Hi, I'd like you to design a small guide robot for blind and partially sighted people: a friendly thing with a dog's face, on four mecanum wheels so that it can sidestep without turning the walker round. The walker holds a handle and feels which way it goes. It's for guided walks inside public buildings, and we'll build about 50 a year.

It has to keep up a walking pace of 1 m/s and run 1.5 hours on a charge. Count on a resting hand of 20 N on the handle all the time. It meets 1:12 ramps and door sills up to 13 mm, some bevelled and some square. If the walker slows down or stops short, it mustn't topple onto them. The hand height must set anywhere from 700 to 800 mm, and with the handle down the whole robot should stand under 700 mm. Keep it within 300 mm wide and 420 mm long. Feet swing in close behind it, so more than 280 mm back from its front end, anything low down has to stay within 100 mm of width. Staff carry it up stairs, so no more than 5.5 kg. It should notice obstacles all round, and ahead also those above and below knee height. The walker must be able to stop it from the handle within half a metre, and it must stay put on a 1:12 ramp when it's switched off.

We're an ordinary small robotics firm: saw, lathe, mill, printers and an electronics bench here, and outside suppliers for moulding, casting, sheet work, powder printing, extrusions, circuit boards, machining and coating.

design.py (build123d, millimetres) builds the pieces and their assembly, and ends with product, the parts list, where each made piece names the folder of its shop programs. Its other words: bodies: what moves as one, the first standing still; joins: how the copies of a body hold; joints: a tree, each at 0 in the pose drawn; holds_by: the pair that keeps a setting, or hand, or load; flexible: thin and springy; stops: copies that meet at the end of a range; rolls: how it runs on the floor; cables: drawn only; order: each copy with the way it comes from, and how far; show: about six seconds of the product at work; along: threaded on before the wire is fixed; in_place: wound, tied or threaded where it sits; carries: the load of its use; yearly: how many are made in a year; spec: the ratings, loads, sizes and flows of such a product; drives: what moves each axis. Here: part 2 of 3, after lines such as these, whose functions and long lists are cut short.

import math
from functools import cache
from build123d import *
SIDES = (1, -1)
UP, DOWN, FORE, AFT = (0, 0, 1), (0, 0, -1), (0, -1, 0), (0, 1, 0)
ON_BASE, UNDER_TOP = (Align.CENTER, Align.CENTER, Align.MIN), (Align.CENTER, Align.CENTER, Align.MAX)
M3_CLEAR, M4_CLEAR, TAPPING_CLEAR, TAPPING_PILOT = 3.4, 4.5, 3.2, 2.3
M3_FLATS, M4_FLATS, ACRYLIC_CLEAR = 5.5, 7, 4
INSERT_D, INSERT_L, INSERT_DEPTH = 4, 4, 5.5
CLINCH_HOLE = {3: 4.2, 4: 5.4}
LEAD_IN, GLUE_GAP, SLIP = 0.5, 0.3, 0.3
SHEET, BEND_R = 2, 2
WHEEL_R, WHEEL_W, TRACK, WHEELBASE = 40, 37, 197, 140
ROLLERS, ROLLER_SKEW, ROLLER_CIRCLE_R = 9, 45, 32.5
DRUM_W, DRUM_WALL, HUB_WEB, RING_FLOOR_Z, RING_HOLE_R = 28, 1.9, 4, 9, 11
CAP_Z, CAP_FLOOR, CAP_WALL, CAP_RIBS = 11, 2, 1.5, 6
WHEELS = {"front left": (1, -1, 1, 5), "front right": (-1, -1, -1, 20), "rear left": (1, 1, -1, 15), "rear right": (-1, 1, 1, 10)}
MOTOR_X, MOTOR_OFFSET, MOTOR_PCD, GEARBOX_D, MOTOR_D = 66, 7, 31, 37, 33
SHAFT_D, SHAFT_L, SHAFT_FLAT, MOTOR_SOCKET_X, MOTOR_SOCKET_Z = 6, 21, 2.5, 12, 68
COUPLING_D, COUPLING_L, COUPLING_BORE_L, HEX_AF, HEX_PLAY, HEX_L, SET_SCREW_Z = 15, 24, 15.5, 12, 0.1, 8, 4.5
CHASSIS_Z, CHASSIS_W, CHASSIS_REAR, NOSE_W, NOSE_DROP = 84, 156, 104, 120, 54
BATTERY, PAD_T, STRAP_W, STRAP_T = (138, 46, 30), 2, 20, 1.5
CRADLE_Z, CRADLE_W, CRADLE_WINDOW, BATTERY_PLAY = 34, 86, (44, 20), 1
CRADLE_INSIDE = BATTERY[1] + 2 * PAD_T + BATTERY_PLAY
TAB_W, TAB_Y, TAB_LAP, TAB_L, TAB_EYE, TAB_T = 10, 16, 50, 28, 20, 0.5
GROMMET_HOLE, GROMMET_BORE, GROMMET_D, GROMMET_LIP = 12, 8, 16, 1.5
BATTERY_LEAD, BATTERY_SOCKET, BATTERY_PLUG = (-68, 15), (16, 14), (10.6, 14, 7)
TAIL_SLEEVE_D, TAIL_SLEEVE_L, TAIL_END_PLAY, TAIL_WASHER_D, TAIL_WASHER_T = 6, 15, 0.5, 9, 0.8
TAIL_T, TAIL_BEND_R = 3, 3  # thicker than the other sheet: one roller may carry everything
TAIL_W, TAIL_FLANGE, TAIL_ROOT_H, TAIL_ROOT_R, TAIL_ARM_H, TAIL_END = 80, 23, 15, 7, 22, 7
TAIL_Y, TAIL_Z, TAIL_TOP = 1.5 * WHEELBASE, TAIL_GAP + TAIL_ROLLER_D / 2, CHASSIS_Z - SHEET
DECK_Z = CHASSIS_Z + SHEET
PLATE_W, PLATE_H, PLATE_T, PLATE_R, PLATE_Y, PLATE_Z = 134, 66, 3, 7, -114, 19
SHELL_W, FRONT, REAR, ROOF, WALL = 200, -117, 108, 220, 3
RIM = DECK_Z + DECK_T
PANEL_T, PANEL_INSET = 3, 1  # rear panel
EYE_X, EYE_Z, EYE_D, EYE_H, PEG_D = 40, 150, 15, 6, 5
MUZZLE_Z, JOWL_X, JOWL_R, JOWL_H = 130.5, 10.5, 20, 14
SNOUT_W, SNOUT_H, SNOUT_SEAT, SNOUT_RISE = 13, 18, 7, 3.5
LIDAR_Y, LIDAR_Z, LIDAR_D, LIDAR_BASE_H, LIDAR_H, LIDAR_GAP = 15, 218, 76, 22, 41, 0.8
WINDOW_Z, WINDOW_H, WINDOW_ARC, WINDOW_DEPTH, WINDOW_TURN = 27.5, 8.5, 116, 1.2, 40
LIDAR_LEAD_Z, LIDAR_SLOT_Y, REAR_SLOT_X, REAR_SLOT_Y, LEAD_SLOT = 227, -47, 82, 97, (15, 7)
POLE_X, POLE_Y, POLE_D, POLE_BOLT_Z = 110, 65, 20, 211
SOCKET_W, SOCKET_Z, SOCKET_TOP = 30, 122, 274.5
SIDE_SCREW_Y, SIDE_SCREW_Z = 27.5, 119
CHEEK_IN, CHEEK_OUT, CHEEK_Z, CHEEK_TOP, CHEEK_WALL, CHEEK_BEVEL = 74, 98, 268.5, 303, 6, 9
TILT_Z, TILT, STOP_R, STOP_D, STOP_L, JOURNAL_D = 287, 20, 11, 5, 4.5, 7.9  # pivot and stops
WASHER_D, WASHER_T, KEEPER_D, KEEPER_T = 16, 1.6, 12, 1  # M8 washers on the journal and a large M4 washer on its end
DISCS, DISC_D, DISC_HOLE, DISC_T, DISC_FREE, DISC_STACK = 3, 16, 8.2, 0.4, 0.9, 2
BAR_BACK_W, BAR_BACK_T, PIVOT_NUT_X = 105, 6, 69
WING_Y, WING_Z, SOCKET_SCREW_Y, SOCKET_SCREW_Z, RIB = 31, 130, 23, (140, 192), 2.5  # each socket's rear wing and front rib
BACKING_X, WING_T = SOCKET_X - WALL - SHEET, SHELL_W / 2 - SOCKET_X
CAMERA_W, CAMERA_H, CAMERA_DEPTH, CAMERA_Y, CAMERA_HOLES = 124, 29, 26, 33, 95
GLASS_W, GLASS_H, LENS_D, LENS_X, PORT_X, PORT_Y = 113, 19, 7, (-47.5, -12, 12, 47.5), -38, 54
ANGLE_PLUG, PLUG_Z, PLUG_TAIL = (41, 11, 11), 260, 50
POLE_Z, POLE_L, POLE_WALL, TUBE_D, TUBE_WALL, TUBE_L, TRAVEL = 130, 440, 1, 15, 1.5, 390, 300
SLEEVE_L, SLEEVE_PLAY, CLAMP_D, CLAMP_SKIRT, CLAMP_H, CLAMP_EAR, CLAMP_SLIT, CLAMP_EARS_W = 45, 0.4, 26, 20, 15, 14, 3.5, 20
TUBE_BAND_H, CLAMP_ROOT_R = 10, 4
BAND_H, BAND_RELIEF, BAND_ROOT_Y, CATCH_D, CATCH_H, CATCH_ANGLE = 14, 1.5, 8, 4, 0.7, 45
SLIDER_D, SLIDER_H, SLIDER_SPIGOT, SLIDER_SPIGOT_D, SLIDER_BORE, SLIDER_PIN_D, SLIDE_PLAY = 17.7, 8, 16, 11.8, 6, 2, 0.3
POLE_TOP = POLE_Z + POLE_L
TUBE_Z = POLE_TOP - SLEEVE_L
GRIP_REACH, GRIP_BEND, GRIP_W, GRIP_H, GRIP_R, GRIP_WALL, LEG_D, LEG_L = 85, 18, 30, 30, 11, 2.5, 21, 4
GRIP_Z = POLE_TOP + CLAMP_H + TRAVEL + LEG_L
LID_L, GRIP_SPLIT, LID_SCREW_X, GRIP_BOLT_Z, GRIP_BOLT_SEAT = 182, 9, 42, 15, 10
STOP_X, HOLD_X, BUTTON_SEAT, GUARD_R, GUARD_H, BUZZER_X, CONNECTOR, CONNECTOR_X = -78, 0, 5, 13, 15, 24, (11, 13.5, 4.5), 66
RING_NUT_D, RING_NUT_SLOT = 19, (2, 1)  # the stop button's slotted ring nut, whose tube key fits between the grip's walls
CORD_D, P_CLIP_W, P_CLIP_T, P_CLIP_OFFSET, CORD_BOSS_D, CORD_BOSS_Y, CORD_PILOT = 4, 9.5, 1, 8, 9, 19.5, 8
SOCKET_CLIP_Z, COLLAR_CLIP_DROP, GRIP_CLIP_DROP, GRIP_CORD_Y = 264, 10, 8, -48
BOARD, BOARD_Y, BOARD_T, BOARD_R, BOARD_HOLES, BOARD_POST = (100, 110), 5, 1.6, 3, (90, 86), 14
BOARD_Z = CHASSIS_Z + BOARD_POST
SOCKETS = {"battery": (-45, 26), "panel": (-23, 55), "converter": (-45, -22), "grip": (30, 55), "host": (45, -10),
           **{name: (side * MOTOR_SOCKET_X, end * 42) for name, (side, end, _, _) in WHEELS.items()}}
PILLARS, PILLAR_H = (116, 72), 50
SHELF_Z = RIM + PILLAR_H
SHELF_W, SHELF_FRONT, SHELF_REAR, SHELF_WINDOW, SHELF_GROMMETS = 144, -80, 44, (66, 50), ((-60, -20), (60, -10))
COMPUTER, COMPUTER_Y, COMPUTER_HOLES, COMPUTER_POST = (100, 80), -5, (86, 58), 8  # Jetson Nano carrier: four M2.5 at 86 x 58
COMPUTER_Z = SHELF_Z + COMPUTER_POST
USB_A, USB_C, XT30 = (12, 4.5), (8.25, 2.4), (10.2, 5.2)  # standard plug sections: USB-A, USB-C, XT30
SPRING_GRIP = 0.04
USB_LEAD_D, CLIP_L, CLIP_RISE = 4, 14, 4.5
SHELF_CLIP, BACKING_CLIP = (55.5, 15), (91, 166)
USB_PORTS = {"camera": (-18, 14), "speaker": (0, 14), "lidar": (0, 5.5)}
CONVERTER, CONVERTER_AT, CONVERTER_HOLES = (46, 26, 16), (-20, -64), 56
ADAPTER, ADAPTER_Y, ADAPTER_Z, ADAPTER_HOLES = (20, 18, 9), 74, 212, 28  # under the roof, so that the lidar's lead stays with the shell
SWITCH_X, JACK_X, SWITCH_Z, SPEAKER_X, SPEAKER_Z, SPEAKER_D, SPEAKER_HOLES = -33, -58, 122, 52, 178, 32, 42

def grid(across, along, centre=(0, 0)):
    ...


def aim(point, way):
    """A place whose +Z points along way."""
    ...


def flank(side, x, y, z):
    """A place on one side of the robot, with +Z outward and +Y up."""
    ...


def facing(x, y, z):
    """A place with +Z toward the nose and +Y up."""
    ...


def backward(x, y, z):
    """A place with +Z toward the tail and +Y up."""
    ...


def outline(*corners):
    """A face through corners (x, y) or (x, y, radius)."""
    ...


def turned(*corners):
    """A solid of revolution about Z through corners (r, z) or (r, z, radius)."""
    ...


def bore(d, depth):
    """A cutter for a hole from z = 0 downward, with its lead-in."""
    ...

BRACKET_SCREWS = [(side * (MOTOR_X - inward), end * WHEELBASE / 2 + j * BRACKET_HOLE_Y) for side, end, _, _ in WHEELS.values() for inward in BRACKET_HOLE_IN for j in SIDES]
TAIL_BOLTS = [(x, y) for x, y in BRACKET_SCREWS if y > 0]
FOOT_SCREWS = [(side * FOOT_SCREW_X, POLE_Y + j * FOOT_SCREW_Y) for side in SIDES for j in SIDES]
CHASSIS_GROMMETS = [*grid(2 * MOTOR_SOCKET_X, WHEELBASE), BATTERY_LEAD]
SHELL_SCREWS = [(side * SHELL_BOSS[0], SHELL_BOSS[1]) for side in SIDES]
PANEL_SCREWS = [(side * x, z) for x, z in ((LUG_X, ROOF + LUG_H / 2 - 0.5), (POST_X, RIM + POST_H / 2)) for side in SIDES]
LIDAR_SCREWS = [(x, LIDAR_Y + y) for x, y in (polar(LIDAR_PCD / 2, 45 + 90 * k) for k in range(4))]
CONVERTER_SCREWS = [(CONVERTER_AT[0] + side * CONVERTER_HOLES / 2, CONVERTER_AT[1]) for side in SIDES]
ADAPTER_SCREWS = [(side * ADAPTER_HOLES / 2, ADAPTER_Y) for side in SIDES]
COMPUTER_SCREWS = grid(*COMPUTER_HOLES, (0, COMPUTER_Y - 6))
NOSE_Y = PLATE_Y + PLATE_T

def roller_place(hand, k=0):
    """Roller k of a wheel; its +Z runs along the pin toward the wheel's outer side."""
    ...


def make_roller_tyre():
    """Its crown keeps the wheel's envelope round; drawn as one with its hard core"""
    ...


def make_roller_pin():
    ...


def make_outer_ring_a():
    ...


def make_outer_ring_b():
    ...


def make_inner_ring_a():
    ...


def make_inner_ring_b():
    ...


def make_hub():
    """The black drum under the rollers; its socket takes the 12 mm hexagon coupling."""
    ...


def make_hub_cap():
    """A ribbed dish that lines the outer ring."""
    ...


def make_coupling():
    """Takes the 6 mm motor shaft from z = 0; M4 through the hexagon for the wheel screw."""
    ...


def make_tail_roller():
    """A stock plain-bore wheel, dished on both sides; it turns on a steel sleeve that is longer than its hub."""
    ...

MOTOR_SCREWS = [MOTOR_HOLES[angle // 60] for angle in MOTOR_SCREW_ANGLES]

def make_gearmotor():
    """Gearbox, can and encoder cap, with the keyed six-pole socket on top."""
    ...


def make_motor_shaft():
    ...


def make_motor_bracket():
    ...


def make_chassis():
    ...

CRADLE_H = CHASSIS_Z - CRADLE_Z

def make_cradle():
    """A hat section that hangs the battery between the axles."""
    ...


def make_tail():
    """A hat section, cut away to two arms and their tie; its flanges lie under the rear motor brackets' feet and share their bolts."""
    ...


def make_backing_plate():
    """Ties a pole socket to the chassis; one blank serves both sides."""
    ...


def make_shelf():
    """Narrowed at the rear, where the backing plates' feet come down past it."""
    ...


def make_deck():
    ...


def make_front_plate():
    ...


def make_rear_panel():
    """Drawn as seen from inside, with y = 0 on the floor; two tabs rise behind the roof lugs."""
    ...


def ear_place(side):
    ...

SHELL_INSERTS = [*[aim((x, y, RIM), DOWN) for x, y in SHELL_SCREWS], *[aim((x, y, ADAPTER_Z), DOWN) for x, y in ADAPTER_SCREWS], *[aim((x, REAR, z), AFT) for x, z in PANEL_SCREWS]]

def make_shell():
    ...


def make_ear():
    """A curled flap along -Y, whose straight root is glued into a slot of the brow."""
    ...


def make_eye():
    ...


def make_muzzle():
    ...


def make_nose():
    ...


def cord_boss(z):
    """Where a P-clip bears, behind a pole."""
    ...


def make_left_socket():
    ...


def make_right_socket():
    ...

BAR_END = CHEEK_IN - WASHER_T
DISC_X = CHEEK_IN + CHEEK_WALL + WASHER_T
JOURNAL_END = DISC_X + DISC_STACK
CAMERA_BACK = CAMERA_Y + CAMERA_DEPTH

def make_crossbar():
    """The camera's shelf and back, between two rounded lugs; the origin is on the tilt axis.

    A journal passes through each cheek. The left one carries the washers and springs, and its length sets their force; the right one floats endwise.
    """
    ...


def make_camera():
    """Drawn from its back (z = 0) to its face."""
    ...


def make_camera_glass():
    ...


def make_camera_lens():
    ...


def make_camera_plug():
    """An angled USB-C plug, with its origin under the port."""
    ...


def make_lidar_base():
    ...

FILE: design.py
def make_lidar_head():
    r, seam = LIDAR_D / 2, LIDAR_BASE_H + LIDAR_GAP
    body = turned((0, 10.05), (10, 10.05), (10, seam), (r - 1, seam), (r - 1, seam + 1.5), (r - 1.8, seam + 1.5), (r - 4, LIDAR_H - 0.6, 6), (r / 2, LIDAR_H, 100), (0, LIDAR_H))
    sill = r - 2.3 - WINDOW_DEPTH
    window = Solid.revolve(Plane.XZ * outline((r, WINDOW_Z - 1), (sill, WINDOW_Z), (sill - 1.1, WINDOW_Z + WINDOW_H), (r, WINDOW_Z + WINDOW_H + 1)), WINDOW_ARC, Axis.Z)
    with BuildPart() as head:
        add(body)
        with Locations(Rot(0, 0, WINDOW_TURN - WINDOW_ARC / 2)):
            add(window, mode=Mode.SUBTRACT)
        with Locations(*[Rot(0, 0, WINDOW_TURN) * flank(1, r - 9, side * 12, WINDOW_Z + WINDOW_H / 2) for side in SIDES]):
            Cylinder(3.5, 12, align=ON_BASE, mode=Mode.SUBTRACT)  # laser and receiver
    return head.part


# ---------------------------------------------------------------- handle


BAND_Z = BAND_H / 2 - CLAMP_SKIRT
CATCHES = [Rot(0, 0, side * CATCH_ANGLE) * facing(0, -POLE_D / 2, BAND_Z) for side in SIDES]  # from the pole's top
TUBE_BOLT_Z = GRIP_Z + GRIP_BOLT_Z - TUBE_Z


def make_pole():
    with BuildPart() as pole:
        with BuildSketch():
            Circle(POLE_D / 2)
            Circle(POLE_D / 2 - POLE_WALL, mode=Mode.SUBTRACT)
        extrude(amount=POLE_L)
        with Locations(aim((0, 0, POLE_BOLT_Z - POLE_Z), FORE)):
            Cylinder(2.1, POLE_D + 1, mode=Mode.SUBTRACT)
        with Locations(*[Pos(0, 0, POLE_L) * catch for catch in CATCHES]):
            Cylinder((CATCH_D + SLIP) / 2, 4 * POLE_WALL, mode=Mode.SUBTRACT)
    return pole.part


def make_inner_tube():
    with BuildPart() as tube:
        with BuildSketch():
            Circle(TUBE_D / 2)
            Circle(TUBE_D / 2 - TUBE_WALL, mode=Mode.SUBTRACT)
        extrude(amount=TUBE_L)
        with Locations(aim((0, 0, SLIDER_SPIGOT / 2), FORE)):
            Cylinder(SLIDER_PIN_D / 2, TUBE_D + 1, mode=Mode.SUBTRACT)
        with Locations(flank(1, 0, 0, TUBE_BOLT_Z)):
            Cylinder(1.6, TUBE_D + 1, mode=Mode.SUBTRACT)
    return tube.part


def make_slider():
    """Guides the inner tube's foot in the pole, and stops it under the collar's sleeve; its bore lets the air pass."""
    r, spigot, hole = SLIDER_D / 2, SLIDER_SPIGOT_D / 2, SLIDER_BORE / 2
    body = turned((hole, -SLIDER_H), (r - LEAD_IN, -SLIDER_H), (r, LEAD_IN - SLIDER_H), (r, 0), (spigot, 0), (spigot, SLIDER_SPIGOT - LEAD_IN), (spigot - LEAD_IN, SLIDER_SPIGOT), (hole, SLIDER_SPIGOT))
    with BuildPart() as slider:
        add(body)
        with Locations(aim((0, 0, SLIDER_SPIGOT / 2), FORE)):
            Cylinder(SLIDER_PIN_D / 2, TUBE_D, mode=Mode.SUBTRACT)
    return slider.part


CLAMP_BOLT_Z = CLAMP_H - TUBE_BAND_H / 2


def make_clamp_collar():
    """Caps the pole at z = 0 and guides the inner tube in its sleeve.

    The upper slit band grips the tube. The lower one is bolted round the pole, which locks its two catches in the pole's holes.
    """
    hole, sleeve, skirt, r = (TUBE_D + SLIDE_PLAY) / 2, (POLE_D - SLEEVE_PLAY) / 2 - POLE_WALL, (POLE_D + SLEEVE_PLAY) / 2, CLAMP_D / 2
    tip, upper, lower = -CLAMP_EAR - 5, CLAMP_H - TUBE_BAND_H, BAND_H - CLAMP_SKIRT
    ears = Plane.YZ * outline((CLAMP_D, -CLAMP_SKIRT), (CLAMP_D, CLAMP_H), (tip, CLAMP_H, 4), (tip, upper, 4), (-r, upper), (-r, lower), (tip, lower, 4), (tip, -CLAMP_SKIRT, 4))
    guide = turned((0, -SLEEVE_L), (sleeve - 0.3, -SLEEVE_L), (sleeve, 0.3 - SLEEVE_L), (sleeve, 0), (0, 0))
    tube_bore = turned((0, -SLEEVE_L), (hole + 0.3, -SLEEVE_L), (hole, 0.3 - SLEEVE_L), (hole, CLAMP_H - LEAD_IN), (hole + LEAD_IN, CLAMP_H), (0, CLAMP_H))
    pole_bore = aim((0, 0, -CLAMP_SKIRT), DOWN) * bore(2 * skirt, CLAMP_SKIRT)
    with BuildPart() as catch:
        with Locations((0, 0, 1)):
            Cylinder(CATCH_D / 2, 1 + CATCH_H, align=UNDER_TOP)
        split(bisect_by=Plane(origin=(0, 0, -CATCH_H), z_dir=(0, 1, 2)))  # ramp for the pole's rim
    with BuildPart() as slits:
        with Locations((0, 0, -CLAMP_SKIRT)):
            Box(CLAMP_SLIT, CLAMP_D * 2, BAND_H, align=(Align.CENTER, Align.MAX, Align.MIN))
        with BuildSketch(Plane.YZ):
            with Locations((BAND_ROOT_Y, lower)):
                SlotOverall(2 * CLAMP_D, BAND_RELIEF, align=(Align.MAX, Align.MIN))
        extrude(amount=CLAMP_D, both=True)
        Cylinder(POLE_D / 2, CLAMP_SKIRT, align=UNDER_TOP, mode=Mode.SUBTRACT)
        with Locations((0, 0, upper)):
            Box(CLAMP_SLIT, CLAMP_D * 2, CLAMP_H, align=(Align.CENTER, Align.MAX, Align.MIN))
        with BuildSketch(Plane.YZ):
            with Locations((BAND_ROOT_Y, upper)):
                SlotOverall(2 * CLAMP_D, BAND_RELIEF, align=(Align.MAX, Align.MAX))
        extrude(amount=CLAMP_D, both=True)
    with BuildPart() as collar:
        with BuildSketch(Plane.XY.offset(-CLAMP_SKIRT)) as plan:
            Circle(r)
            Rectangle(CLAMP_EARS_W, CLAMP_D, align=(Align.CENTER, Align.MAX))
            fillet(plan.vertices().group_by(Axis.Y)[1], CLAMP_ROOT_R)
        extrude(amount=CLAMP_SKIRT + CLAMP_H)
        chamfer(collar.edges().filter_by(Plane.XY), 0.3)
        extrude(ears, CLAMP_D, both=True, mode=Mode.INTERSECT)
        add(pole_bore, mode=Mode.SUBTRACT)
        add(guide)
        add(tube_bore, mode=Mode.SUBTRACT)
        add(slits.part, mode=Mode.SUBTRACT)
        with Locations(*CATCHES):
            add(catch.part)
        with Locations(*[flank(1, 0, -CLAMP_EAR, z) for z in (CLAMP_BOLT_Z, BAND_Z)]):
            Cylinder(M4_CLEAR / 2, CLAMP_D, mode=Mode.SUBTRACT)
        with BuildSketch(Plane.YZ.offset(2 - CLAMP_EARS_W / 2)):
            with Locations((-CLAMP_EAR, CLAMP_BOLT_Z), (-CLAMP_EAR, BAND_Z)):
                RegularPolygon((M4_FLATS + SLIP) / 2, 6, major_radius=False, rotation=30)  # pockets for an M4 hexagon head and an M4 locknut
        extrude(amount=-3, mode=Mode.SUBTRACT)
        with Locations(cord_boss(-COLLAR_CLIP_DROP)):
            Cylinder(CORD_BOSS_D / 2, CORD_PILOT + 0.5, align=UNDER_TOP)
            Cylinder(TAPPING_PILOT / 2, CORD_PILOT, align=UNDER_TOP, mode=Mode.SUBTRACT)
    return collar.part


GRIP_CLIP = flank(1, POLE_X - CORD_D / 2 - P_CLIP_T, GRIP_CORD_Y - P_CLIP_OFFSET, -GRIP_CLIP_DROP)
LID_SCREWS = [(side * LID_SCREW_X, -GRIP_REACH) for side in SIDES]
CEILING = GRIP_H - BUTTON_SEAT


@cache
def grip_body(inset, arm_end=0):
    """A U seen from above, whose arms end round about y = arm_end; the origin lies between the poles."""
    half = GRIP_W / 2 - inset
    left = [(POLE_X + half, -GRIP_REACH - half, GRIP_BEND + half), (POLE_X + half, arm_end), (POLE_X - half, arm_end), (POLE_X - half, half - GRIP_REACH, GRIP_BEND - half)]
    with BuildPart() as body:
        with BuildSketch(Plane.XY.offset(inset)):
            add(outline(*left, *[(-c[0], *c[1:]) for c in reversed(left)]))
            with Locations(*[(side * POLE_X, arm_end) for side in SIDES]):
                Circle(half)
        extrude(amount=GRIP_H - 2 * inset)
        fillet(body.edges().filter_by(Plane.XY), GRIP_R - inset)
    return body.part


def lid_blank(play):
    """The underside of the grip's bar with its lip, smaller all round by play."""
    skin, lip = grip_body(0), grip_body(GRIP_WALL / 2 + play)
    with BuildPart() as rim:
        add(lip)
        with Locations((0, -GRIP_REACH, GRIP_SPLIT - 1)):
            Box(LID_L - 2 * play, 2 * GRIP_W, 3 - play, align=ON_BASE, mode=Mode.INTERSECT)
    with BuildPart() as blank:
        add(skin)
        with Locations((0, -GRIP_REACH, GRIP_SPLIT)):
            Box(LID_L - 2 * play, 2 * GRIP_W, GRIP_H, align=UNDER_TOP, mode=Mode.INTERSECT)
        add(rim.part)
    return blank.part


def make_grip():
    """Carries the buttons and all their wires, and is open underneath; the tubes stand in the solid ends of its arms."""
    skin, room, opening = grip_body(0), grip_body(GRIP_WALL, -LEG_D - GRIP_WALL), lid_blank(0)
    tube_bore = bore(TUBE_D + SLIDE_PLAY, TUBE_Z + TUBE_L - GRIP_Z + LEG_L)
    guard = Solid.revolve(Plane.XZ * outline((GUARD_R, -GRIP_R), (GUARD_R + 2, -GRIP_R), (GUARD_R + 2, GUARD_H, 0.8), (GUARD_R, GUARD_H, 0.8)), 120, Axis.Z)
    with BuildPart() as grip:
        add(skin)
        with Locations(*[(side * POLE_X, 0, -LEG_L) for side in SIDES]):
            Cylinder(LEG_D / 2, LEG_L + GRIP_R, align=ON_BASE)
        with Locations(Pos(STOP_X, -GRIP_REACH, GRIP_H) * Rot(0, 0, -60)):  # keeps the hand off the stop button's side
            add(guard)
        with Locations(GRIP_CLIP):
            Cylinder(CORD_BOSS_D / 2, CORD_PILOT + 1, align=UNDER_TOP)
            Box(CORD_BOSS_D, GRIP_CLIP_DROP + GRIP_R / 2, CORD_PILOT + 1, align=(Align.CENTER, Align.MIN, Align.MAX))
            Cylinder(TAPPING_PILOT / 2, CORD_PILOT, align=UNDER_TOP, mode=Mode.SUBTRACT)
        add(room, mode=Mode.SUBTRACT)
        add(opening, mode=Mode.SUBTRACT)
        with BuildSketch():
            with Locations((POLE_X + 0.5, GRIP_CORD_Y + 3)):
                SlotOverall(*LEAD_SLOT, rotation=90)  # passes the cord's plug
        extrude(amount=2 * GRIP_WALL, mode=Mode.SUBTRACT)
        with Locations(*[(x, y, GRIP_SPLIT) for x, y in LID_SCREWS]):
            Cylinder(3.5, GRIP_H - GRIP_SPLIT - 1, align=ON_BASE)
            Cylinder(TAPPING_PILOT / 2, 9, align=ON_BASE, mode=Mode.SUBTRACT)
        with Locations((BUZZER_X, -GRIP_REACH, CEILING)):
            Cylinder(6.5, GRIP_WALL + 0.5, align=ON_BASE)
            Cylinder(5 + SLIP / 2, 0.6, align=ON_BASE, mode=Mode.SUBTRACT)
        with Locations((CONNECTOR_X, -GRIP_REACH, CEILING)):
            Box(*CONNECTOR[:2], GRIP_WALL + 0.5, align=ON_BASE)
        for x, thread in ((STOP_X, 16), (HOLD_X, 12)):  # seats for 16 and 12 mm panel buttons
            with Locations((x, -GRIP_REACH, CEILING)):
                Cylinder(thread / 2 + 2.5, BUTTON_SEAT, align=ON_BASE)
                Cylinder((thread + SLIP) / 2, BUTTON_SEAT, align=ON_BASE, mode=Mode.SUBTRACT)
        for side in SIDES:
            with Locations(aim((side * POLE_X, 0, -LEG_L), DOWN)):
                add(tube_bore, mode=Mode.SUBTRACT)
            with Locations(flank(side, POLE_X + GRIP_BOLT_SEAT, 0, GRIP_BOLT_Z)):
                Cylinder(3.2, GRIP_R, align=ON_BASE, mode=Mode.SUBTRACT)
                Cylinder(M3_CLEAR / 2, GRIP_W, align=UNDER_TOP, mode=Mode.SUBTRACT)
            with BuildSketch(Plane(flank(side, POLE_X - GRIP_BOLT_SEAT, 0, GRIP_BOLT_Z))):
                RegularPolygon((M3_FLATS + SLIP) / 2, 6, major_radius=False)  # pocket for an M3 locknut
            extrude(amount=-GRIP_R, mode=Mode.SUBTRACT)
    return grip.part


def make_grip_lid():
    """Shuts the bar from below, and carries no wire."""
    blank, room = lid_blank(SLIP / 2), grip_body(GRIP_WALL)
    with BuildPart() as lid:
        add(blank)
        add(room, mode=Mode.SUBTRACT)
        with Locations(*[(x, y, 1) for x, y in LID_SCREWS]):
            Cylinder(4.5, GRIP_SPLIT - 1, align=ON_BASE)
        with Locations(*LID_SCREWS):
            Cylinder(3.1, GRIP_SPLIT - 3, align=ON_BASE, mode=Mode.SUBTRACT)
            Cylinder(TAPPING_CLEAR / 2, GRIP_SPLIT, align=ON_BASE, mode=Mode.SUBTRACT)
    return lid.part


# ---------------------------------------------------------------- electrics and other bought units


def make_controller():
    with BuildPart() as board:
        with BuildSketch():
            with Locations((0, BOARD_Y)):
                RectangleRounded(*BOARD, BOARD_R)
            with Locations(*grid(*BOARD_HOLES)):
                Circle(1.6, mode=Mode.SUBTRACT)
        extrude(amount=BOARD_T)
    return board.part


HEADER_X, SINK_Y, SINK_TOP = 46, -16, 24


def make_computer():
    """Carrier with its ports to the rear, the module under a finned sink, and the 40-pole header."""
    rear = COMPUTER[1] / 2
    with BuildPart() as computer:
        with BuildSketch():
            RectangleRounded(*COMPUTER, 2)
            with Locations(*[(x, y - COMPUTER_Y) for x, y in COMPUTER_SCREWS]):
                Circle(1.4, mode=Mode.SUBTRACT)
        extrude(amount=BOARD_T)
        with Locations((0, SINK_Y, BOARD_T)):
            Box(70, 45, 6, align=ON_BASE)
            Box(59, 40, 10, align=ON_BASE)
            with GridLocations(5.2, 1, 12, 1):
                Box(1.8, 40, SINK_TOP - BOARD_T, align=ON_BASE)
        for x, wide, high in ((-33, 15, 14), (-18, 14.5, 16.5), (0, 14.5, 16.5), (20, 18, 17), (36, 9, 11)):
            with Locations((x, rear, BOARD_T)):
                Box(wide, 17, high, align=(Align.CENTER, Align.MAX, Align.MIN))
        with Locations((HEADER_X, -6, BOARD_T)):
            Box(5, 50, 8.5, align=ON_BASE)
        with Locations(*[(x, rear, z) for x in (-18, 0) for z in (5.5, 14)]):
            Box(USB_A[0], 20, USB_A[1] - SPRING_GRIP, mode=Mode.SUBTRACT)
    return computer.part


def make_fan():
    with BuildPart() as fan:
        with BuildSketch():
            RectangleRounded(40, 40, 3)
            Circle(19, mode=Mode.SUBTRACT)
            Circle(9)
            with PolarLocations(14, 7):
                Rectangle(12, 3.5, rotation=25)
        extrude(amount=10)
    return fan.part


def make_usb_plug():
    with BuildPart() as plug:
        Box(15, 8, 20, align=ON_BASE)
        fillet(plug.edges().filter_by(Axis.Z), 2)
        Box(*USB_A, 10, align=UNDER_TOP)
    return plug.part


def module(size, pitch):
    """A potted module with two screw ears."""
    with BuildPart() as box:
        Box(*size, align=ON_BASE)
        fillet(box.edges().filter_by(Axis.Z), 2)
        with BuildSketch():
            SlotCenterToCenter(pitch, 9)
            with GridLocations(pitch, 1, 2, 1):
                Circle(M3_CLEAR / 2, mode=Mode.SUBTRACT)
        extrude(amount=2)
    return box.part


def make_converter():
    return module(CONVERTER, CONVERTER_HOLES)


def make_lidar_adapter():
    return module(ADAPTER, ADAPTER_HOLES)


def make_speaker():
    body = turned((0, 3), (SPEAKER_D / 2 - 3, 1), (SPEAKER_D / 2 - 3, 0), (SPEAKER_D / 2, 0), (SPEAKER_D / 2, 6), (9, 8), (9, 14), (0, 14))
    with BuildPart() as speaker:
        add(body)
        with BuildSketch():
            SlotCenterToCenter(SPEAKER_HOLES, 9)
            Circle(SPEAKER_D / 2 - 1, mode=Mode.SUBTRACT)
            with GridLocations(SPEAKER_HOLES, 1, 2, 1):
                Circle(M3_CLEAR / 2, mode=Mode.SUBTRACT)
        extrude(amount=2)
    return speaker.part


def make_battery():
    with BuildPart() as battery:
        Box(*BATTERY, align=ON_BASE)
        fillet(battery.edges(), 2)
        with Locations(flank(-1, BATTERY[0] / 2, *BATTERY_SOCKET)):
            Box(XT30[0], XT30[1] - SPRING_GRIP, 6, align=UNDER_TOP, mode=Mode.SUBTRACT)
    return battery.part


def make_battery_plug():
    """Angled upward; it is pulled from the side, between the wheels."""
    with BuildPart() as plug:
        Box(*BATTERY_PLUG, align=ON_BASE)
        fillet(plug.edges().filter_by(Axis.Y), 1)
        Box(*XT30, 5.5, align=UNDER_TOP)
    return plug.part


def make_cable_clip():
    """A self-adhesive clip that guides a lead along Y."""
    with BuildPart() as clip:
        Box(USB_LEAD_D + 5, CLIP_L, 1.5, align=ON_BASE)
        Box(USB_LEAD_D + 2.4, 5, CLIP_RISE + USB_LEAD_D / 2 + 1, align=ON_BASE)
        with Locations(aim((0, 0, CLIP_RISE), AFT)):
            Cylinder(USB_LEAD_D / 2, CLIP_L, mode=Mode.SUBTRACT)
    return clip.part


P_CLIP_CORD = (P_CLIP_OFFSET, 0, CORD_D / 2 + P_CLIP_T)


def make_cord_clamp():
    """A P-clip, whose screw at the origin draws its loop tight round a cord along Y."""
    with BuildPart() as clip:
        with BuildSketch():
            Circle(P_CLIP_W / 2)
            Rectangle(P_CLIP_OFFSET, P_CLIP_W, align=(Align.MIN, Align.CENTER))
            Circle(TAPPING_CLEAR / 2, mode=Mode.SUBTRACT)
        extrude(amount=2 * P_CLIP_T)
        with Locations(aim(P_CLIP_CORD, AFT)):
            Cylinder(CORD_D / 2 + P_CLIP_T, P_CLIP_W)
            Cylinder(CORD_D / 2, P_CLIP_W, mode=Mode.SUBTRACT)
    return clip.part


def make_battery_pad():
    """Three line the cradle; the pack slides freely between those on the walls, and the strap draws it onto the third."""
    with BuildPart() as pad:
        with BuildSketch():
            RectangleRounded(BATTERY[0], CRADLE_H - 2 * (BEND_R + SHEET), 1)
        extrude(amount=PAD_T)
    return pad.part


def make_battery_tab():
    """Stuck on the pack beside the strap; its eye stands out between the left wheels, from the pack's end at x = 0."""
    with BuildPart() as tab:
        with BuildSketch():
            with Locations(((TAB_L - TAB_LAP - TAB_EYE) / 2, 0)):
                RectangleRounded(TAB_L + TAB_LAP - TAB_EYE + TAB_W / 2, TAB_W, 1)
            with Locations((TAB_L - TAB_EYE / 2, 0)):
                Circle(TAB_EYE / 2)
                Circle(TAB_EYE / 2 - 3.5, mode=Mode.SUBTRACT)
        extrude(amount=TAB_T)
    return tab.part


STRAP_H = SHEET + PAD_T + BATTERY[2]


def make_strap():
    """Runs lengthwise round the battery and the cradle's floor."""
    with BuildPart() as strap:
        with BuildSketch(Plane.XZ):
            RectangleRounded(BATTERY[0] + 2 * STRAP_T, STRAP_H + 2 * STRAP_T, STRAP_T)
            Rectangle(BATTERY[0], STRAP_H, mode=Mode.SUBTRACT)
        extrude(amount=STRAP_W / 2, both=True)
    return strap.part


def make_grommet():
    hole, lip, inside = GROMMET_HOLE / 2, GROMMET_D / 2, GROMMET_BORE / 2
    body = turned((inside, -GROMMET_LIP, 1), (lip, -GROMMET_LIP, 1), (lip, 0), (hole, 0), (hole, SHEET), (lip, SHEET), (lip, SHEET + GROMMET_LIP, 1), (inside, SHEET + GROMMET_LIP, 1))
    with BuildPart() as grommet:
        add(body)
    return grommet.part


def make_rocker_switch():
    with BuildPart() as switch:
        Box(21, 15, 2, align=ON_BASE)
        Box(19, 12.7, 11, align=UNDER_TOP)
        with GridLocations(7, 1, 2, 1):
            Box(0.8, 4.8, 17.1, align=UNDER_TOP)
        with BuildSketch(Plane.XZ):
            Polygon((-8.3, 2), (8.3, 2), (8.3, 5.1), (-8.3, 3.1), align=None)
        extrude(amount=5, both=True)
        with BuildSketch(Plane.XZ):  # snap wings behind the panel
            Polygon((-10.1, -PANEL_T), (-9.5, -9), (9.5, -9), (10.1, -PANEL_T), align=None)
        extrude(amount=2, both=True)
    return switch.part


def make_hold_button():
    body = turned((0, -15), (5, -15), (5, -9), (6, -9), (6, 0), (8.5, 0), (8.5, 2, 1), (6, 2), (6, 5, 2), (0, 5))
    with BuildPart() as button:
        add(body)
        with GridLocations(4, 1, 2, 1):
            Box(0.6, 2, 19, align=UNDER_TOP)
    return button.part


def make_stop_button():
    body = turned((0, -17), (7, -17), (7, -11), (8, -11), (8, 0), (10, 0), (10, 3), (6, 3), (6, 8), (12, 8), (12, 15, 4), (0, 15))
    with BuildPart() as button:
        add(body)
        with GridLocations(6, 6, 2, 2):
            Box(0.6, 2.8, 21, align=UNDER_TOP)
    return button.part


def make_charge_jack():
    body = turned((0, -13), (3.25, -13), (3.25, -8), (4, -8), (4, 0), (5, 0), (5, 2), (2.8, 2), (2.8, -7), (1, -7), (1, 0), (0, 0))
    with BuildPart() as jack:
        add(body)
    return jack.part


def make_connector():
    with BuildPart() as connector:
        Box(*CONNECTOR, align=ON_BASE)
        with Locations((CONNECTOR[0] / 2, 0, CONNECTOR[2])):
            Box(3, 4, 2, mode=Mode.SUBTRACT)  # keyway
    return connector.part


def make_buzzer():
    with BuildPart() as motor:
        Cylinder(5, 3, align=ON_BASE)
    return motor.part


# ---------------------------------------------------------------- standard fasteners: machine screws without a locknut have a nylon locking patch

HEADS = {("ISO4762", 2.5): (4.5, 2.5), ("ISO4762", 3): (5.5, 3), ("ISO4762", 4): (7, 4), ("ISO7380", 3): (5.7, 1.65), ("ISO7380", 4): (7.6, 2.2), ("TAPPING", 2.9): (5.5, 2.4)}


def make_screw(kind, d, length):
    across, high = HEADS[kind, d]
    r, tip = across / 2, d * (0.8 if kind == "TAPPING" else 0.12)
    crown = {"ISO4762": [(r, high * 0.9), (r * 0.9, high)], "ISO7380": [(r, high * 0.15), (r * 0.9, high * 0.4, r), (r * 0.45, high)], "TAPPING": [(r, high * 0.55), (r * 0.65, high)]}[kind]
    body = turned((0, -length), (d * (0.1 if kind == "TAPPING" else 0.38), -length), (d / 2, tip - length), (d / 2, 0), (r, 0), *[c[:2] for c in crown], (0, high))
    with BuildPart() as screw:
        add(body)
        with BuildSketch(Plane.XY.offset(high)):
            if kind == "TAPPING":
                Rectangle(d, 0.7)
                Rectangle(0.7, d)
            else:
                RegularPolygon(d * (0.39 if kind == "ISO4762" else 0.31), 6, major_radius=False)
        extrude(amount=-0.55 * high, mode=Mode.SUBTRACT)
    return screw.part


def make_hex_bolt(d, length, flats, high):
    with BuildPart() as bolt:
        with BuildSketch():
            RegularPolygon(flats / 2, 6, major_radius=False)
        extrude(amount=high)
        Cylinder(d / 2, length, align=UNDER_TOP)
    return bolt.part


def make_set_screw(d, length):
    with BuildPart() as screw:
        Cylinder(d / 2, length, align=UNDER_TOP)
        chamfer(screw.edges().sort_by(Axis.Z)[0], 0.12 * d)
        with BuildSketch():
            RegularPolygon(d / 4, 6, major_radius=False)
        extrude(amount=-1.5, mode=Mode.SUBTRACT)
    return screw.part


def make_disc_spring():
    """Drawn at its free height, so it stands into its neighbours by what it is pressed."""
    cone = turned((DISC_D / 2, 0), (DISC_D / 2, DISC_T), (DISC_HOLE / 2, DISC_FREE), (DISC_HOLE / 2, DISC_FREE - DISC_T))
    with BuildPart() as spring:
        add(cone)
    return spring.part


def make_nut(d, flats, high, collar=0):
    with BuildPart() as nut:
        with BuildSketch():
            RegularPolygon(flats / 2, 6, major_radius=False)
        extrude(amount=high)
        if collar:
            Cylinder(flats / 2 - 0.3, high + collar, align=ON_BASE)
        Cylinder(d / 2, high + collar, align=ON_BASE, mode=Mode.SUBTRACT)
    return nut.part

def make_ring_nut(d, high):
    wide, deep = RING_NUT_SLOT
    with BuildPart() as nut:
        Cylinder(RING_NUT_D / 2, high, align=ON_BASE)
        Hole(d / 2)
        with Locations((0, 0, high)):
            with PolarLocations(d / 2, 4):
                Box(d / 2, wide, deep, align=UNDER_TOP, mode=Mode.SUBTRACT)
    return nut.part


def make_bush(hole, *steps):
    """Washers, inserts, clinch parts, pins and the knurled nut: steps of (diameter, from z, to z) round a hole."""
    with BuildPart() as bush:
        for d, low, high in steps:
            with Locations((0, 0, low)):
                Cylinder(d / 2, high - low, align=ON_BASE)
        if hole:
            Hole(hole / 2)
    return bush.part


# ---------------------------------------------------------------- places

MOTORS = [flank(side, MOTOR_X, end * WHEELBASE / 2, WHEEL_R) for side, end, _, _ in WHEELS.values()]
SHAFTS = [motor * Rot(0, 0, wheel[3]) for motor, wheel in zip(MOTORS, WHEELS.values())]
HUBS = [shaft * Pos(0, 0, TRACK / 2 - MOTOR_X) for shaft in SHAFTS]
HANDS = [wheel[2] for wheel in WHEELS.values()]
COUPLINGS = [hub * Pos(0, 0, -HUB_WEB / 2 - COUPLING_L) for hub in HUBS]
ROLLER_PLACES = [hub * roller_place(hand, k) for hub, hand in zip(HUBS, HANDS) for k in range(ROLLERS)]
OVER = Rot(180, 0, 0)
TAIL_ROLLERS = [flank(side, TAIL_W / 2 - TAIL_T - TAIL_WASHER_T - TAIL_SLEEVE_L / 2, TAIL_Y, TAIL_Z) for side in SIDES]
SLEEVE_END = Pos(0, 0, TAIL_SLEEVE_L / 2)
BACKINGS = [flank(side, BACKING_X, POLE_Y, RIM) for side in SIDES]
PIVOTS = [flank(side, 0, POLE_Y, TILT_Z) for side in SIDES]
POLES = [Pos(side * POLE_X, POLE_Y, 0) for side in SIDES]
COLLARS = [pole * Pos(0, 0, POLE_TOP) for pole in POLES]
GRIP = Pos(0, POLE_Y, GRIP_Z)
CAMERA = facing(0, CAMERA_BACK, TILT_Z)
PANEL_Y = REAR + PANEL_T
BATTERY_Z = CRADLE_Z + SHEET + PAD_T
BAR = GRIP * Pos(0, -GRIP_REACH, 0)
SOCKET_SCREWS = [flank(side, BACKING_X, POLE_Y + SOCKET_SCREW_Y, z) for side in SIDES for z in SOCKET_SCREW_Z]
DISC_PLACES = [PIVOTS[0] * Pos(0, 0, DISC_X + k * (DISC_STACK - DISC_FREE) / (DISCS - 1)) * (Pos(0, 0, DISC_FREE) * OVER if k % 2 else Pos()) for k in range(DISCS)]
CORD_CLAMPS = [POLES[0] * cord_boss(SOCKET_CLIP_Z), COLLARS[0] * cord_boss(-COLLAR_CLIP_DROP), GRIP * GRIP_CLIP]
CABLE_CLIPS = [*[flank(side, BACKING_X, *BACKING_CLIP) * OVER for side in SIDES], Pos(*SHELF_CLIP, SHELF_Z + SHEET), Pos(0, LIDAR_Y, LIDAR_Z - WALL) * OVER]

if __name__ == "__main__":
    gearmotor, motor_shaft, bracket, coupling, hub_cap = make_gearmotor(), make_motor_shaft(), make_motor_bracket(), make_coupling(), make_hub_cap()
    outer_a, outer_b, inner_a, inner_b = make_outer_ring_a(), make_outer_ring_b(), make_inner_ring_a(), make_inner_ring_b()
    drum, tyre, pin = make_hub(), make_roller_tyre(), make_roller_pin()
    ear, eye, backing, lens, grommet, usb_plug = make_ear(), make_eye(), make_backing_plate(), make_camera_lens(), make_grommet(), make_usb_plug()
    pole, tube, slider, collar, pad = make_pole(), make_inner_tube(), make_slider(), make_clamp_collar(), make_battery_pad()
    screw = cache(make_screw)
    insert, disc_spring = make_bush(3, (INSERT_D, -INSERT_L, 0)), make_disc_spring()
    washer, keeper = make_bush(8.4, (WASHER_D, 0, WASHER_T)), make_bush(4.3, (KEEPER_D, 0, KEEPER_T))
    clinch_3, clinch_4 = make_bush(3, (CLINCH_HOLE[3], -0.9, 0), (6.3, 0, 1.5)), make_bush(4, (CLINCH_HOLE[4], -0.9, 0), (7.9, 0, 2))
    board_post, computer_post = make_bush(3, (CLINCH_HOLE[3], 0, BOARD_POST)), make_bush(2.5, (CLINCH_HOLE[3], 0, COMPUTER_POST))
    pillar, locknut_3, locknut_4 = make_nut(3, M3_FLATS, PILLAR_H), make_nut(3, M3_FLATS, 2.4, 1.6), make_nut(4, M4_FLATS, 3.2, 1.8)
    cable_clip, cord_clamp, set_screw, clamp_bolt = make_cable_clip(), make_cord_clamp(), make_set_screw(4, 5), make_hex_bolt(4, 25, M4_FLATS, 2.8)
    knurled_nut, slider_pin = make_bush(4, (8, 0, 5.2), (16, 5.2, 9.2)), make_bush(1.2, (SLIDER_PIN_D + SPRING_GRIP, 0, 14))
    tail_roller, tail_washer = make_tail_roller(), make_bush(4.3, (TAIL_WASHER_D, 0, TAIL_WASHER_T))
    tail_sleeve = make_bush(4.2, (TAIL_SLEEVE_D, -TAIL_SLEEVE_L / 2, TAIL_SLEEVE_L / 2))

    assembly = Compound(children=[
        Pos(0, 0, CHASSIS_Z) * make_chassis(),  # Chassis-1
        Pos(0, 0, DECK_Z) * make_deck(),  # Deck-1
        facing(0, NOSE_Y, PLATE_Z + PLATE_H / 2) * make_front_plate(),  # Front plate-1
        *[Pos(x, y, CHASSIS_Z) * grommet for x, y in CHASSIS_GROMMETS],  # Grommet
        *[Pos(x, y, SHELF_Z) * grommet for x, y in SHELF_GROMMETS],  # Grommet
        *[place * bracket for place in MOTORS],  # Motor bracket
        *[Pos(x, y, DECK_Z) * screw("ISO7380", 3, 12) for x, y in BRACKET_SCREWS],  # Bracket screw
        *[aim((x, y, TAIL_TOP - TAIL_T if (x, y) in TAIL_BOLTS else CHASSIS_Z - SHEET), DOWN) * locknut_3 for x, y in BRACKET_SCREWS],  # Bracket nut
        Pos(0, 0, 0) * make_tail(),  # Tail-1
        *[place * tail_roller for place in TAIL_ROLLERS],  # Tail roller
        *[place * tail_sleeve for place in TAIL_ROLLERS],  # Tail sleeve
        *[place * end * tail_washer for place in TAIL_ROLLERS for end in (SLEEVE_END, OVER * SLEEVE_END)],  # Tail washer
        *[flank(side, TAIL_W / 2, TAIL_Y, TAIL_Z) * screw("ISO7380", 4, 30) for side in SIDES],  # Tail screw
        *[place * OVER * SLEEVE_END * Pos(0, 0, TAIL_WASHER_T) * locknut_4 for place in TAIL_ROLLERS],  # Tail nut
        *[place * gearmotor for place in MOTORS],  # Gearmotor
        *[place * Pos(x, y, SHEET) * screw("ISO4762", 3, 5) for place in MOTORS for x, y in MOTOR_SCREWS],  # Motor screw
        *[place * motor_shaft for place in SHAFTS],  # Motor shaft
        *[place * coupling for place in COUPLINGS],  # Coupling
        *[place * Pos(0, SHAFT_FLAT + 5, SET_SCREW_Z) * Rot(-90, 0, 0) * set_screw for place in COUPLINGS],  # Set screw
        *[hub * outer_a for hub, hand in zip(HUBS, HANDS) if hand > 0],  # Outer ring A
        *[hub * outer_b for hub, hand in zip(HUBS, HANDS) if hand < 0],  # Outer ring B
        *[hub * OVER * inner_a for hub, hand in zip(HUBS, HANDS) if hand > 0],  # Inner ring A
        *[hub * OVER * inner_b for hub, hand in zip(HUBS, HANDS) if hand < 0],  # Inner ring B
        *[hub * drum for hub in HUBS],  # Hub
        *[hub * Pos(0, 0, CAP_Z) * hub_cap for hub in HUBS],  # Hub cap
        *[hub * Pos(0, 0, CAP_Z + CAP_FLOOR) * screw("ISO4762", 4, 20) for hub in HUBS],  # Wheel screw
        *[place * tyre for place in ROLLER_PLACES],  # Roller tyre
        *[place * pin for place in ROLLER_PLACES],  # Roller pin
        Pos(0, 0, CRADLE_Z) * make_cradle(),  # Battery cradle-1
        Pos(0, 0, CRADLE_Z + SHEET) * pad,  # Battery pad-1
        facing(0, CRADLE_INSIDE / 2, CRADLE_Z + CRADLE_H / 2) * pad,  # Battery pad-2
        backward(0, -CRADLE_INSIDE / 2, CRADLE_Z + CRADLE_H / 2) * pad,  # Battery pad-3
        Pos(0, 0, BATTERY_Z) * make_battery(),  # Battery-1
        Pos(BATTERY[0] / 2, TAB_Y, BATTERY_Z + BATTERY[2]) * make_battery_tab(),  # Battery tab-1
        flank(-1, BATTERY[0] / 2, BATTERY_SOCKET[0], BATTERY_Z + BATTERY_SOCKET[1]) * make_battery_plug(),  # Battery plug-1
        Pos(0, 0, CRADLE_Z + STRAP_H / 2) * make_strap(),  # Battery strap-1
        *[Pos(x, y, RIM) * pillar for x, y in grid(*PILLARS)],  # Pillar
        *[aim((x, y, CHASSIS_Z - SHEET), DOWN) * screw("ISO4762", 3, 16) for x, y in grid(*PILLARS)],  # Cradle screw
        *[Pos(x, y, CHASSIS_Z) * board_post for x, y in grid(*BOARD_HOLES)],  # Board post
        Pos(0, 0, BOARD_Z) * make_controller(),  # Motor controller-1
        *[Pos(x, y, BOARD_Z + BOARD_T) * screw("ISO7380", 3, 6) for x, y in grid(*BOARD_HOLES)],  # Board screw
        Pos(0, 0, SHELF_Z) * make_shelf(),  # Shelf-1
        *[Pos(x, y, SHELF_Z + SHEET) * screw("ISO7380", 3, 8) for x, y in grid(*PILLARS)],  # Shelf screw
        *[Pos(x, y, SHELF_Z) * computer_post for x, y in COMPUTER_SCREWS],  # Computer post
        Pos(0, COMPUTER_Y, COMPUTER_Z) * make_computer(),  # Computer-1
        Pos(0, COMPUTER_Y + SINK_Y, COMPUTER_Z + SINK_TOP) * make_fan(),  # Computer fan-1
        *[Pos(x, y, COMPUTER_Z + BOARD_T) * screw("ISO4762", 2.5, 6) for x, y in COMPUTER_SCREWS],  # Computer screw
        *[backward(x, COMPUTER_Y + COMPUTER[1] / 2, COMPUTER_Z + z) * usb_plug for x, z in USB_PORTS.values()],  # USB plug
        Pos(*CONVERTER_AT, SHELF_Z + SHEET) * make_converter(),  # Converter-1
        Pos(0, ADAPTER_Y, ADAPTER_Z) * OVER * make_lidar_adapter(),  # Lidar adapter-1
        *[aim((x, y, SHELF_Z), DOWN) * clinch_3 for x, y in CONVERTER_SCREWS],  # Module nut
        *[Pos(x, y, SHELF_Z + SHEET + 2) * screw("ISO7380", 3, 6) for x, y in CONVERTER_SCREWS],  # Module screw
        *[aim((x, y, ADAPTER_Z - 2), DOWN) * screw("ISO7380", 3, 6) for x, y in ADAPTER_SCREWS],  # Module screw
        Pos(0, 0, 0) * make_shell(),  # Shell-1
        *[place * insert for place in SHELL_INSERTS],  # Shell insert
        *[aim((x, y, DECK_Z), DOWN) * screw("ISO4762", 3, 10) for x, y in SHELL_SCREWS],  # Shell screw
        *[ear_place(side) * ear for side in SIDES],  # Ear
        *[facing(side * EYE_X, FRONT, EYE_Z) * eye for side in SIDES],  # Eye
        facing(0, FRONT, MUZZLE_Z) * make_muzzle(),  # Muzzle-1
        facing(0, FRONT - SNOUT_SEAT, MUZZLE_Z) * make_nose(),  # Nose-1
        Pos(0, LIDAR_Y, LIDAR_Z) * make_lidar_base(),  # Lidar base-1
        Pos(0, LIDAR_Y, LIDAR_Z) * make_lidar_head(),  # Lidar head-1
        *[aim((x, y, LIDAR_Z - WALL), DOWN) * screw("ISO7380", 3, 6) for x, y in LIDAR_SCREWS],  # Lidar screw
        POLES[0] * make_left_socket(),  # Left socket-1
        POLES[1] * make_right_socket(),  # Right socket-1
        *[place * backing for place in BACKINGS],  # Backing plate
        *[place * OVER * clinch_4 for place in SOCKET_SCREWS],  # Socket nut
        *[place * Pos(0, 0, SHELL_W / 2 - BACKING_X) * screw("ISO7380", 4, 12) for place in SOCKET_SCREWS],  # Socket screw
        *[place * Pos(j * SIDE_SCREW_Y, SIDE_SCREW_Z - RIM, 0) * OVER * clinch_4 for place in BACKINGS for j in SIDES],  # Side nut
        *[place * Pos(j * SIDE_SCREW_Y, SIDE_SCREW_Z - RIM, SHELL_W / 2 - BACKING_X) * screw("ISO7380", 4, 12) for place in BACKINGS for j in SIDES],  # Side screw
        *[Pos(x, y, RIM + SHEET) * clinch_3 for x, y in FOOT_SCREWS],  # Foot nut
        *[aim((x, y, CHASSIS_Z), DOWN) * screw("ISO4762", 3, 12) for x, y in FOOT_SCREWS],  # Foot screw
        Pos(0, POLE_Y, TILT_Z) * make_crossbar(),  # Crossbar-1
        PIVOTS[0] * Pos(0, 0, BAR_END) * washer,  # Friction washer-1
        PIVOTS[0] * Pos(0, 0, CHEEK_IN + CHEEK_WALL) * washer,  # Pivot washer-1
        *[place * disc_spring for place in DISC_PLACES],  # Disc spring
        *[place * Pos(0, 0, JOURNAL_END) * keeper for place in PIVOTS],  # Journal washer
        *[place * Pos(0, 0, JOURNAL_END + KEEPER_T) * screw("ISO7380", 4, 25) for place in PIVOTS],  # Pivot screw
        *[place * Pos(0, 0, PIVOT_NUT_X) * OVER * locknut_4 for place in PIVOTS],  # Pivot nut
        CAMERA * make_camera(),  # Camera-1
        CAMERA * Pos(0, 0, CAMERA_DEPTH - 1.5) * make_camera_glass(),  # Camera glass-1
        *[CAMERA * Pos(x, 0, CAMERA_DEPTH - 1.5) * lens for x in LENS_X],  # Camera lens
        *[CAMERA * Pos(side * CAMERA_HOLES / 2, 0, -BAR_BACK_T) * OVER * screw("ISO7380", 4, 10) for side in SIDES],  # Camera screw
        Pos(PORT_X, PORT_Y, PLUG_Z) * make_camera_plug(),  # Camera plug-1
        facing(0, PANEL_Y, 0) * make_rear_panel(),  # Rear panel-1
        *[aim((x, PANEL_Y, z), AFT) * screw("ISO7380", 3, 8) for x, z in PANEL_SCREWS],  # Panel screw
        backward(SWITCH_X, PANEL_Y, SWITCH_Z) * make_rocker_switch(),  # Main switch-1
        backward(JACK_X, PANEL_Y, SWITCH_Z) * make_charge_jack(),  # Charge jack-1
        facing(JACK_X, REAR, SWITCH_Z) * make_nut(8, 13, 4),  # Jack nut-1
        facing(SPEAKER_X, REAR, SPEAKER_Z) * make_speaker(),  # Speaker-1
        *[backward(SPEAKER_X + side * SPEAKER_HOLES / 2, PANEL_Y, SPEAKER_Z) * screw("ISO7380", 3, 10) for side in SIDES],  # Speaker screw
        *[facing(SPEAKER_X + side * SPEAKER_HOLES / 2, REAR - 2, SPEAKER_Z) * locknut_3 for side in SIDES],  # Speaker nut
        *[place * Pos(0, 0, POLE_Z) * pole for place in POLES],  # Pole
        *[place * facing(0, -SOCKET_W / 2, POLE_BOLT_Z) * screw("ISO7380", 4, 40) for place in POLES],  # Pole bolt
        *[place * backward(0, SOCKET_W / 2, POLE_BOLT_Z) * locknut_4 for place in POLES],  # Pole nut
        *[place * collar for place in COLLARS],  # Clamp collar
        *[place * flank(1, CLAMP_EARS_W / 2, -CLAMP_EAR, BAND_Z) * screw("ISO7380", 4, 25) for place in COLLARS],  # Collar screw
        *[place * flank(-1, CLAMP_EARS_W / 2 - 2, -CLAMP_EAR, BAND_Z) * Rot(0, 0, 30) * locknut_4 for place in COLLARS],  # Collar nut
        *[place * flank(-1, CLAMP_EARS_W / 2 - 2, -CLAMP_EAR, CLAMP_BOLT_Z) * Rot(0, 0, 30) * clamp_bolt for place in COLLARS],  # Clamp bolt
        *[place * flank(1, CLAMP_EARS_W / 2, -CLAMP_EAR, CLAMP_BOLT_Z) * knurled_nut for place in COLLARS],  # Clamp nut
        *[place * Pos(0, 0, TUBE_Z) * tube for place in POLES],  # Inner tube
        *[place * Pos(0, 0, TUBE_Z) * slider for place in POLES],  # Slider
        *[place * facing(0, 7, TUBE_Z + SLIDER_SPIGOT / 2) * slider_pin for place in POLES],  # Slider pin
        GRIP * make_grip(),  # Grip-1
        GRIP * make_grip_lid(),  # Grip lid-1
        *[GRIP * Pos(x, y, GRIP_SPLIT - 3) * OVER * screw("TAPPING", 2.9, 9.5) for x, y in LID_SCREWS],  # Lid screw
        *[GRIP * flank(side, POLE_X + GRIP_BOLT_SEAT, 0, GRIP_BOLT_Z) * screw("ISO7380", 3, 25) for side in SIDES],  # Grip bolt
        *[GRIP * flank(side, POLE_X - GRIP_BOLT_SEAT, 0, GRIP_BOLT_Z) * OVER * locknut_3 for side in SIDES],  # Grip nut
        BAR * Pos(STOP_X, 0, GRIP_H) * make_stop_button(),  # Stop button-1
        BAR * Pos(STOP_X, 0, CEILING) * OVER * make_ring_nut(16, 3),  # Stop button nut-1
        BAR * Pos(HOLD_X, 0, GRIP_H) * make_hold_button(),  # Hold button-1
        BAR * Pos(HOLD_X, 0, CEILING) * OVER * make_nut(12, 15, 3),  # Hold button nut-1
        BAR * Pos(BUZZER_X, 0, CEILING + 0.6) * OVER * make_buzzer(),  # Vibration motor-1
        BAR * Pos(CONNECTOR_X, 0, CEILING) * OVER * make_connector(),  # Grip connector-1
        *[place * cord_clamp for place in CORD_CLAMPS],  # Cord clamp
        *[place * Pos(0, 0, 2 * P_CLIP_T) * screw("TAPPING", 2.9, 9.5) for place in CORD_CLAMPS],  # Cord screw
        *[place * cable_clip for place in CABLE_CLIPS],  # Cable clip
    ])


def named(piece, numbers):
    """Copies by number; a count gives all from 1."""
    return [f"{piece}-{n}" for n in (range(1, numbers + 1) if isinstance(numbers, int) else numbers)]


def share(piece, each, k):
    """The copies that belong to group k, where every group has so many."""
    return named(piece, range(k * each + 1, (k + 1) * each + 1))


def way(place, local=UP):
    return [round(v, 5) for v in (place * Pos(*local)).position - place.position]


def put(copies, source, travel=30):
    return {"put": [copies] if isinstance(copies, str) else copies, "from": list(source), "travel": travel}


def made(name, material, finish):
    return {name: {"folder": name.lower().replace(" ", "_"), "material": material, "finish": finish}}


def tapped(d, pitch, start, end, male=False):
    return {"male": male, "d": d, "pitch": pitch, "from": list(start), "to": list(end)}


def cable(d, finish, *points):
    """Points are (place, direction), on the base unless a body's name comes first."""
    return {"d": d, "finish": finish, "through": [[p[0] if len(p) == 3 else "base", list(p[-2]), list(p[-1])] for p in points]}


def ring_name(half, k):
    return f"{half} ring {'A' if HANDS[k] > 0 else 'B'}-{HANDS[:k + 1].count(HANDS[k])}"


def wheel_parts(k):
    """What turns as one in a wheel, without its rollers."""
    return [f"Hub-{k + 1}", f"Hub cap-{k + 1}", ring_name("Outer", k), ring_name("Inner", k), *share("Roller pin", ROLLERS, k)]


def wheel_steps(k):
    return [put(wheel_parts(k) + share("Roller tyre", ROLLERS, k), way(HUBS[k]), 40), put(f"Wheel screw-{k + 1}", way(HUBS[k]))]


def drive_steps(k):
    out = way(MOTORS[k])
    steps = [{"put": [f"Gearmotor-{k + 1}", f"Motor shaft-{k + 1}"]}, put(f"Coupling-{k + 1}", out), put(f"Set screw-{k + 1}", way(COUPLINGS[k], AFT))]
    return [{"group": f"drive {k + 1}", "steps": steps}, put(f"@drive {k + 1}", DOWN, 70), put(share("Motor screw", 4, k), out)]


def tail_roller_steps(k):
    """The screw comes from outside; the rest comes in between the arms and slides onto it."""
    n, (outer, inner) = k + 1, share("Tail washer", 2, k)
    return [put(f"Tail screw-{n}", way(TAIL_ROLLERS[k])),
            *[{"put": [copy], "path": [[-inward * SIDES[k], 0, 0], [0, 45, 0]]}
              for copy, inward in ((outer, 28), (f"Tail sleeve-{n}", 28), (f"Tail roller-{n}", 28), (inner, 28), (f"Tail nut-{n}", 15))]]


def backing_steps(k):
    out, inward = way(BACKINGS[k]), way(BACKINGS[k], DOWN)
    steps = [{"put": [f"Backing plate-{k + 1}"]}, put(share("Side nut", 2, k) + share("Socket nut", 2, k), inward), put(share("Foot nut", 2, k), UP), put(f"Cable clip-{k + 1}", inward)]
    return [{"group": f"backing {k + 1}", "steps": steps}, put(f"@backing {k + 1}", DOWN, 130), put(share("Side screw", 2, k), out)]


def leg_steps(k):
    n = k + 1
    tube = [{"put": [f"Inner tube-{n}"]}, put(f"Slider-{n}", DOWN), put(f"Slider pin-{n}", FORE)]
    steps = [{"put": [f"Pole-{n}"]}, {"group": f"tube {n}", "steps": tube}, put(f"@tube {n}", UP, SLEEVE_L + 20), put(f"Clamp collar-{n}", UP, TUBE_L + 10),
             put([f"Clamp bolt-{n}", f"Collar nut-{n}"], RIGHT), put([f"Clamp nut-{n}", f"Collar screw-{n}"], LEFT)]
    return [{"group": f"leg {n}", "steps": steps}, put(f"@leg {n}", UP, 150), put(f"Pole bolt-{n}", FORE, 40), put(f"Pole nut-{n}", AFT)]


LEFT, RIGHT = (1, 0, 0), (-1, 0, 0)
MECANUM = "80 mm plastic mecanum wheel with nine rollers, 12 mm hexagon socket and cap, from a set of two left and two right"
GEARMOTOR = "JGB37-520 gear motor 12 V 330 rpm 30:1, 2.8 A at stall, with Hall encoder"
LIDAR = "RPLIDAR A2 laser scanner 5 V 2.5 W with brushless spindle motor"
DEPTH_CAMERA = "RealSense D455 depth camera, USB 5 V 3.5 W"
JETSON = "Jetson Nano computer 5 V 10 W with heat sink and fan 5 V 1 W"
PLUGGED = BOARD_Z + BOARD_T + 7
MODULE_Z, HEADER_Z = SHELF_Z + SHEET, COMPUTER_Z + BOARD_T + 8.5
USB_END = {name: (x, COMPUTER_Y + COMPUTER[1] / 2 + 20, COMPUTER_Z + z) for name, (x, z) in USB_PORTS.items()}
ADAPTER_FACE = ADAPTER_Z - ADAPTER[2]


def socket_end(name, dx=0, dy=0):
    return SOCKETS[name][0] + dx, SOCKETS[name][1] + dy, PLUGGED


def motor_lead(name):
    side, end = WHEELS[name][:2]
    x, y, rise = side * MOTOR_SOCKET_X, end * WHEELBASE / 2, (WHEELBASE / 2 - abs(SOCKETS[name][1])) / 2
    return cable(4.5, "black rubber", ((x, y, MOTOR_SOCKET_Z), UP), ((x, y, PLUGGED + 3), UP), ((x, y - end * rise, PLUGGED + 3 + rise), (0, -end, 0)), (socket_end(name), DOWN))


def battery_lead(pole, colour):
    """Up through its grommet, and over in a half circle into the XT30 plug."""
    foot = (-(BATTERY[0] + BATTERY_PLUG[2]) / 2, BATTERY_SOCKET[0] + pole * 2.5, BATTERY_Z + BATTERY_SOCKET[1] + BATTERY_PLUG[1] / 2)
    turn, end = Vector(BATTERY_LEAD[0], BATTERY_LEAD[1] + pole * 1.5, PLUGGED), Vector(socket_end("battery", 0, pole * 2.5))
    across = end - turn
    return cable(2.6, colour, (foot, UP), ((turn.X, turn.Y, CHASSIS_Z - GROMMET_LIP), UP), (turn, UP), (turn + across / 2 + (0, 0, across.length / 2), across.normalized()), (end, DOWN))


def through(place, at, heading, body="base"):
    """Two points that lead a cable straight through a clip."""
    return [(body, (place * Pos(*at)).position + Vector(heading) * step, heading) for step in (-5, 5)]


def clipped(n, heading):
    return through(CABLE_CLIPS[n - 1], (0, 0, CLIP_RISE), heading)


def clamped(n, body="base"):
    return through(CORD_CLAMPS[n - 1], P_CLIP_CORD, UP, body)


def panel_lead(d, colour, pole, z, end):
    """From the rear panel's plug round a loop at height z, which lets the panel lie 100 mm away."""
    x, y, _ = start = socket_end("panel", pole * 2.5)
    return cable(d, colour, (start, UP), ((x + 14, y, z), LEFT), ((8, y, z), LEFT), ((20, y + 12, z), AFT), ((8, y + 24, z), RIGHT), ((end[0] + 18, y + 24, z - 5), RIGHT), (end, AFT))


def in_bar(x, y, z, heading):
    return "handle", (BAR * Pos(x, y, z)).position, heading


def grip_wire(pole, y, *points):
    """One wire of a pair from the grip's connector, through points given from the middle of the bar."""
    return cable(1.2, "red rubber" if pole > 0 else "black rubber", *[in_bar(*point) for point in ((CONNECTOR_X - CONNECTOR[0] / 2, y, CEILING - CONNECTOR[2] / 2, RIGHT), *points)])


product = {
    "name": "Mecanum guide robot with a dog's face",
    "yearly": 50,
    "pieces": {
        **made("Chassis", "aluminium 5052-H32", "#141414 paint"),
        **made("Battery cradle", "aluminium 5052-H32", "#141414 paint"),
        **made("Tail", "aluminium 5052-H32", "#141414 paint"),
        **made("Backing plate", "aluminium 5052-H32", "aluminium"),
        **made("Shelf", "aluminium 5052-H32", "aluminium"),
        **made("Motor bracket", "mild steel S235", "black paint"),
        **made("Deck", "acrylic", "#8a867e plastic"),
        **made("Front plate", "acrylic", "#efedee plastic"),
        **made("Rear panel", "acrylic", "#f2f2ec plastic"),
        **made("Battery pad", "foam", "black foam"),
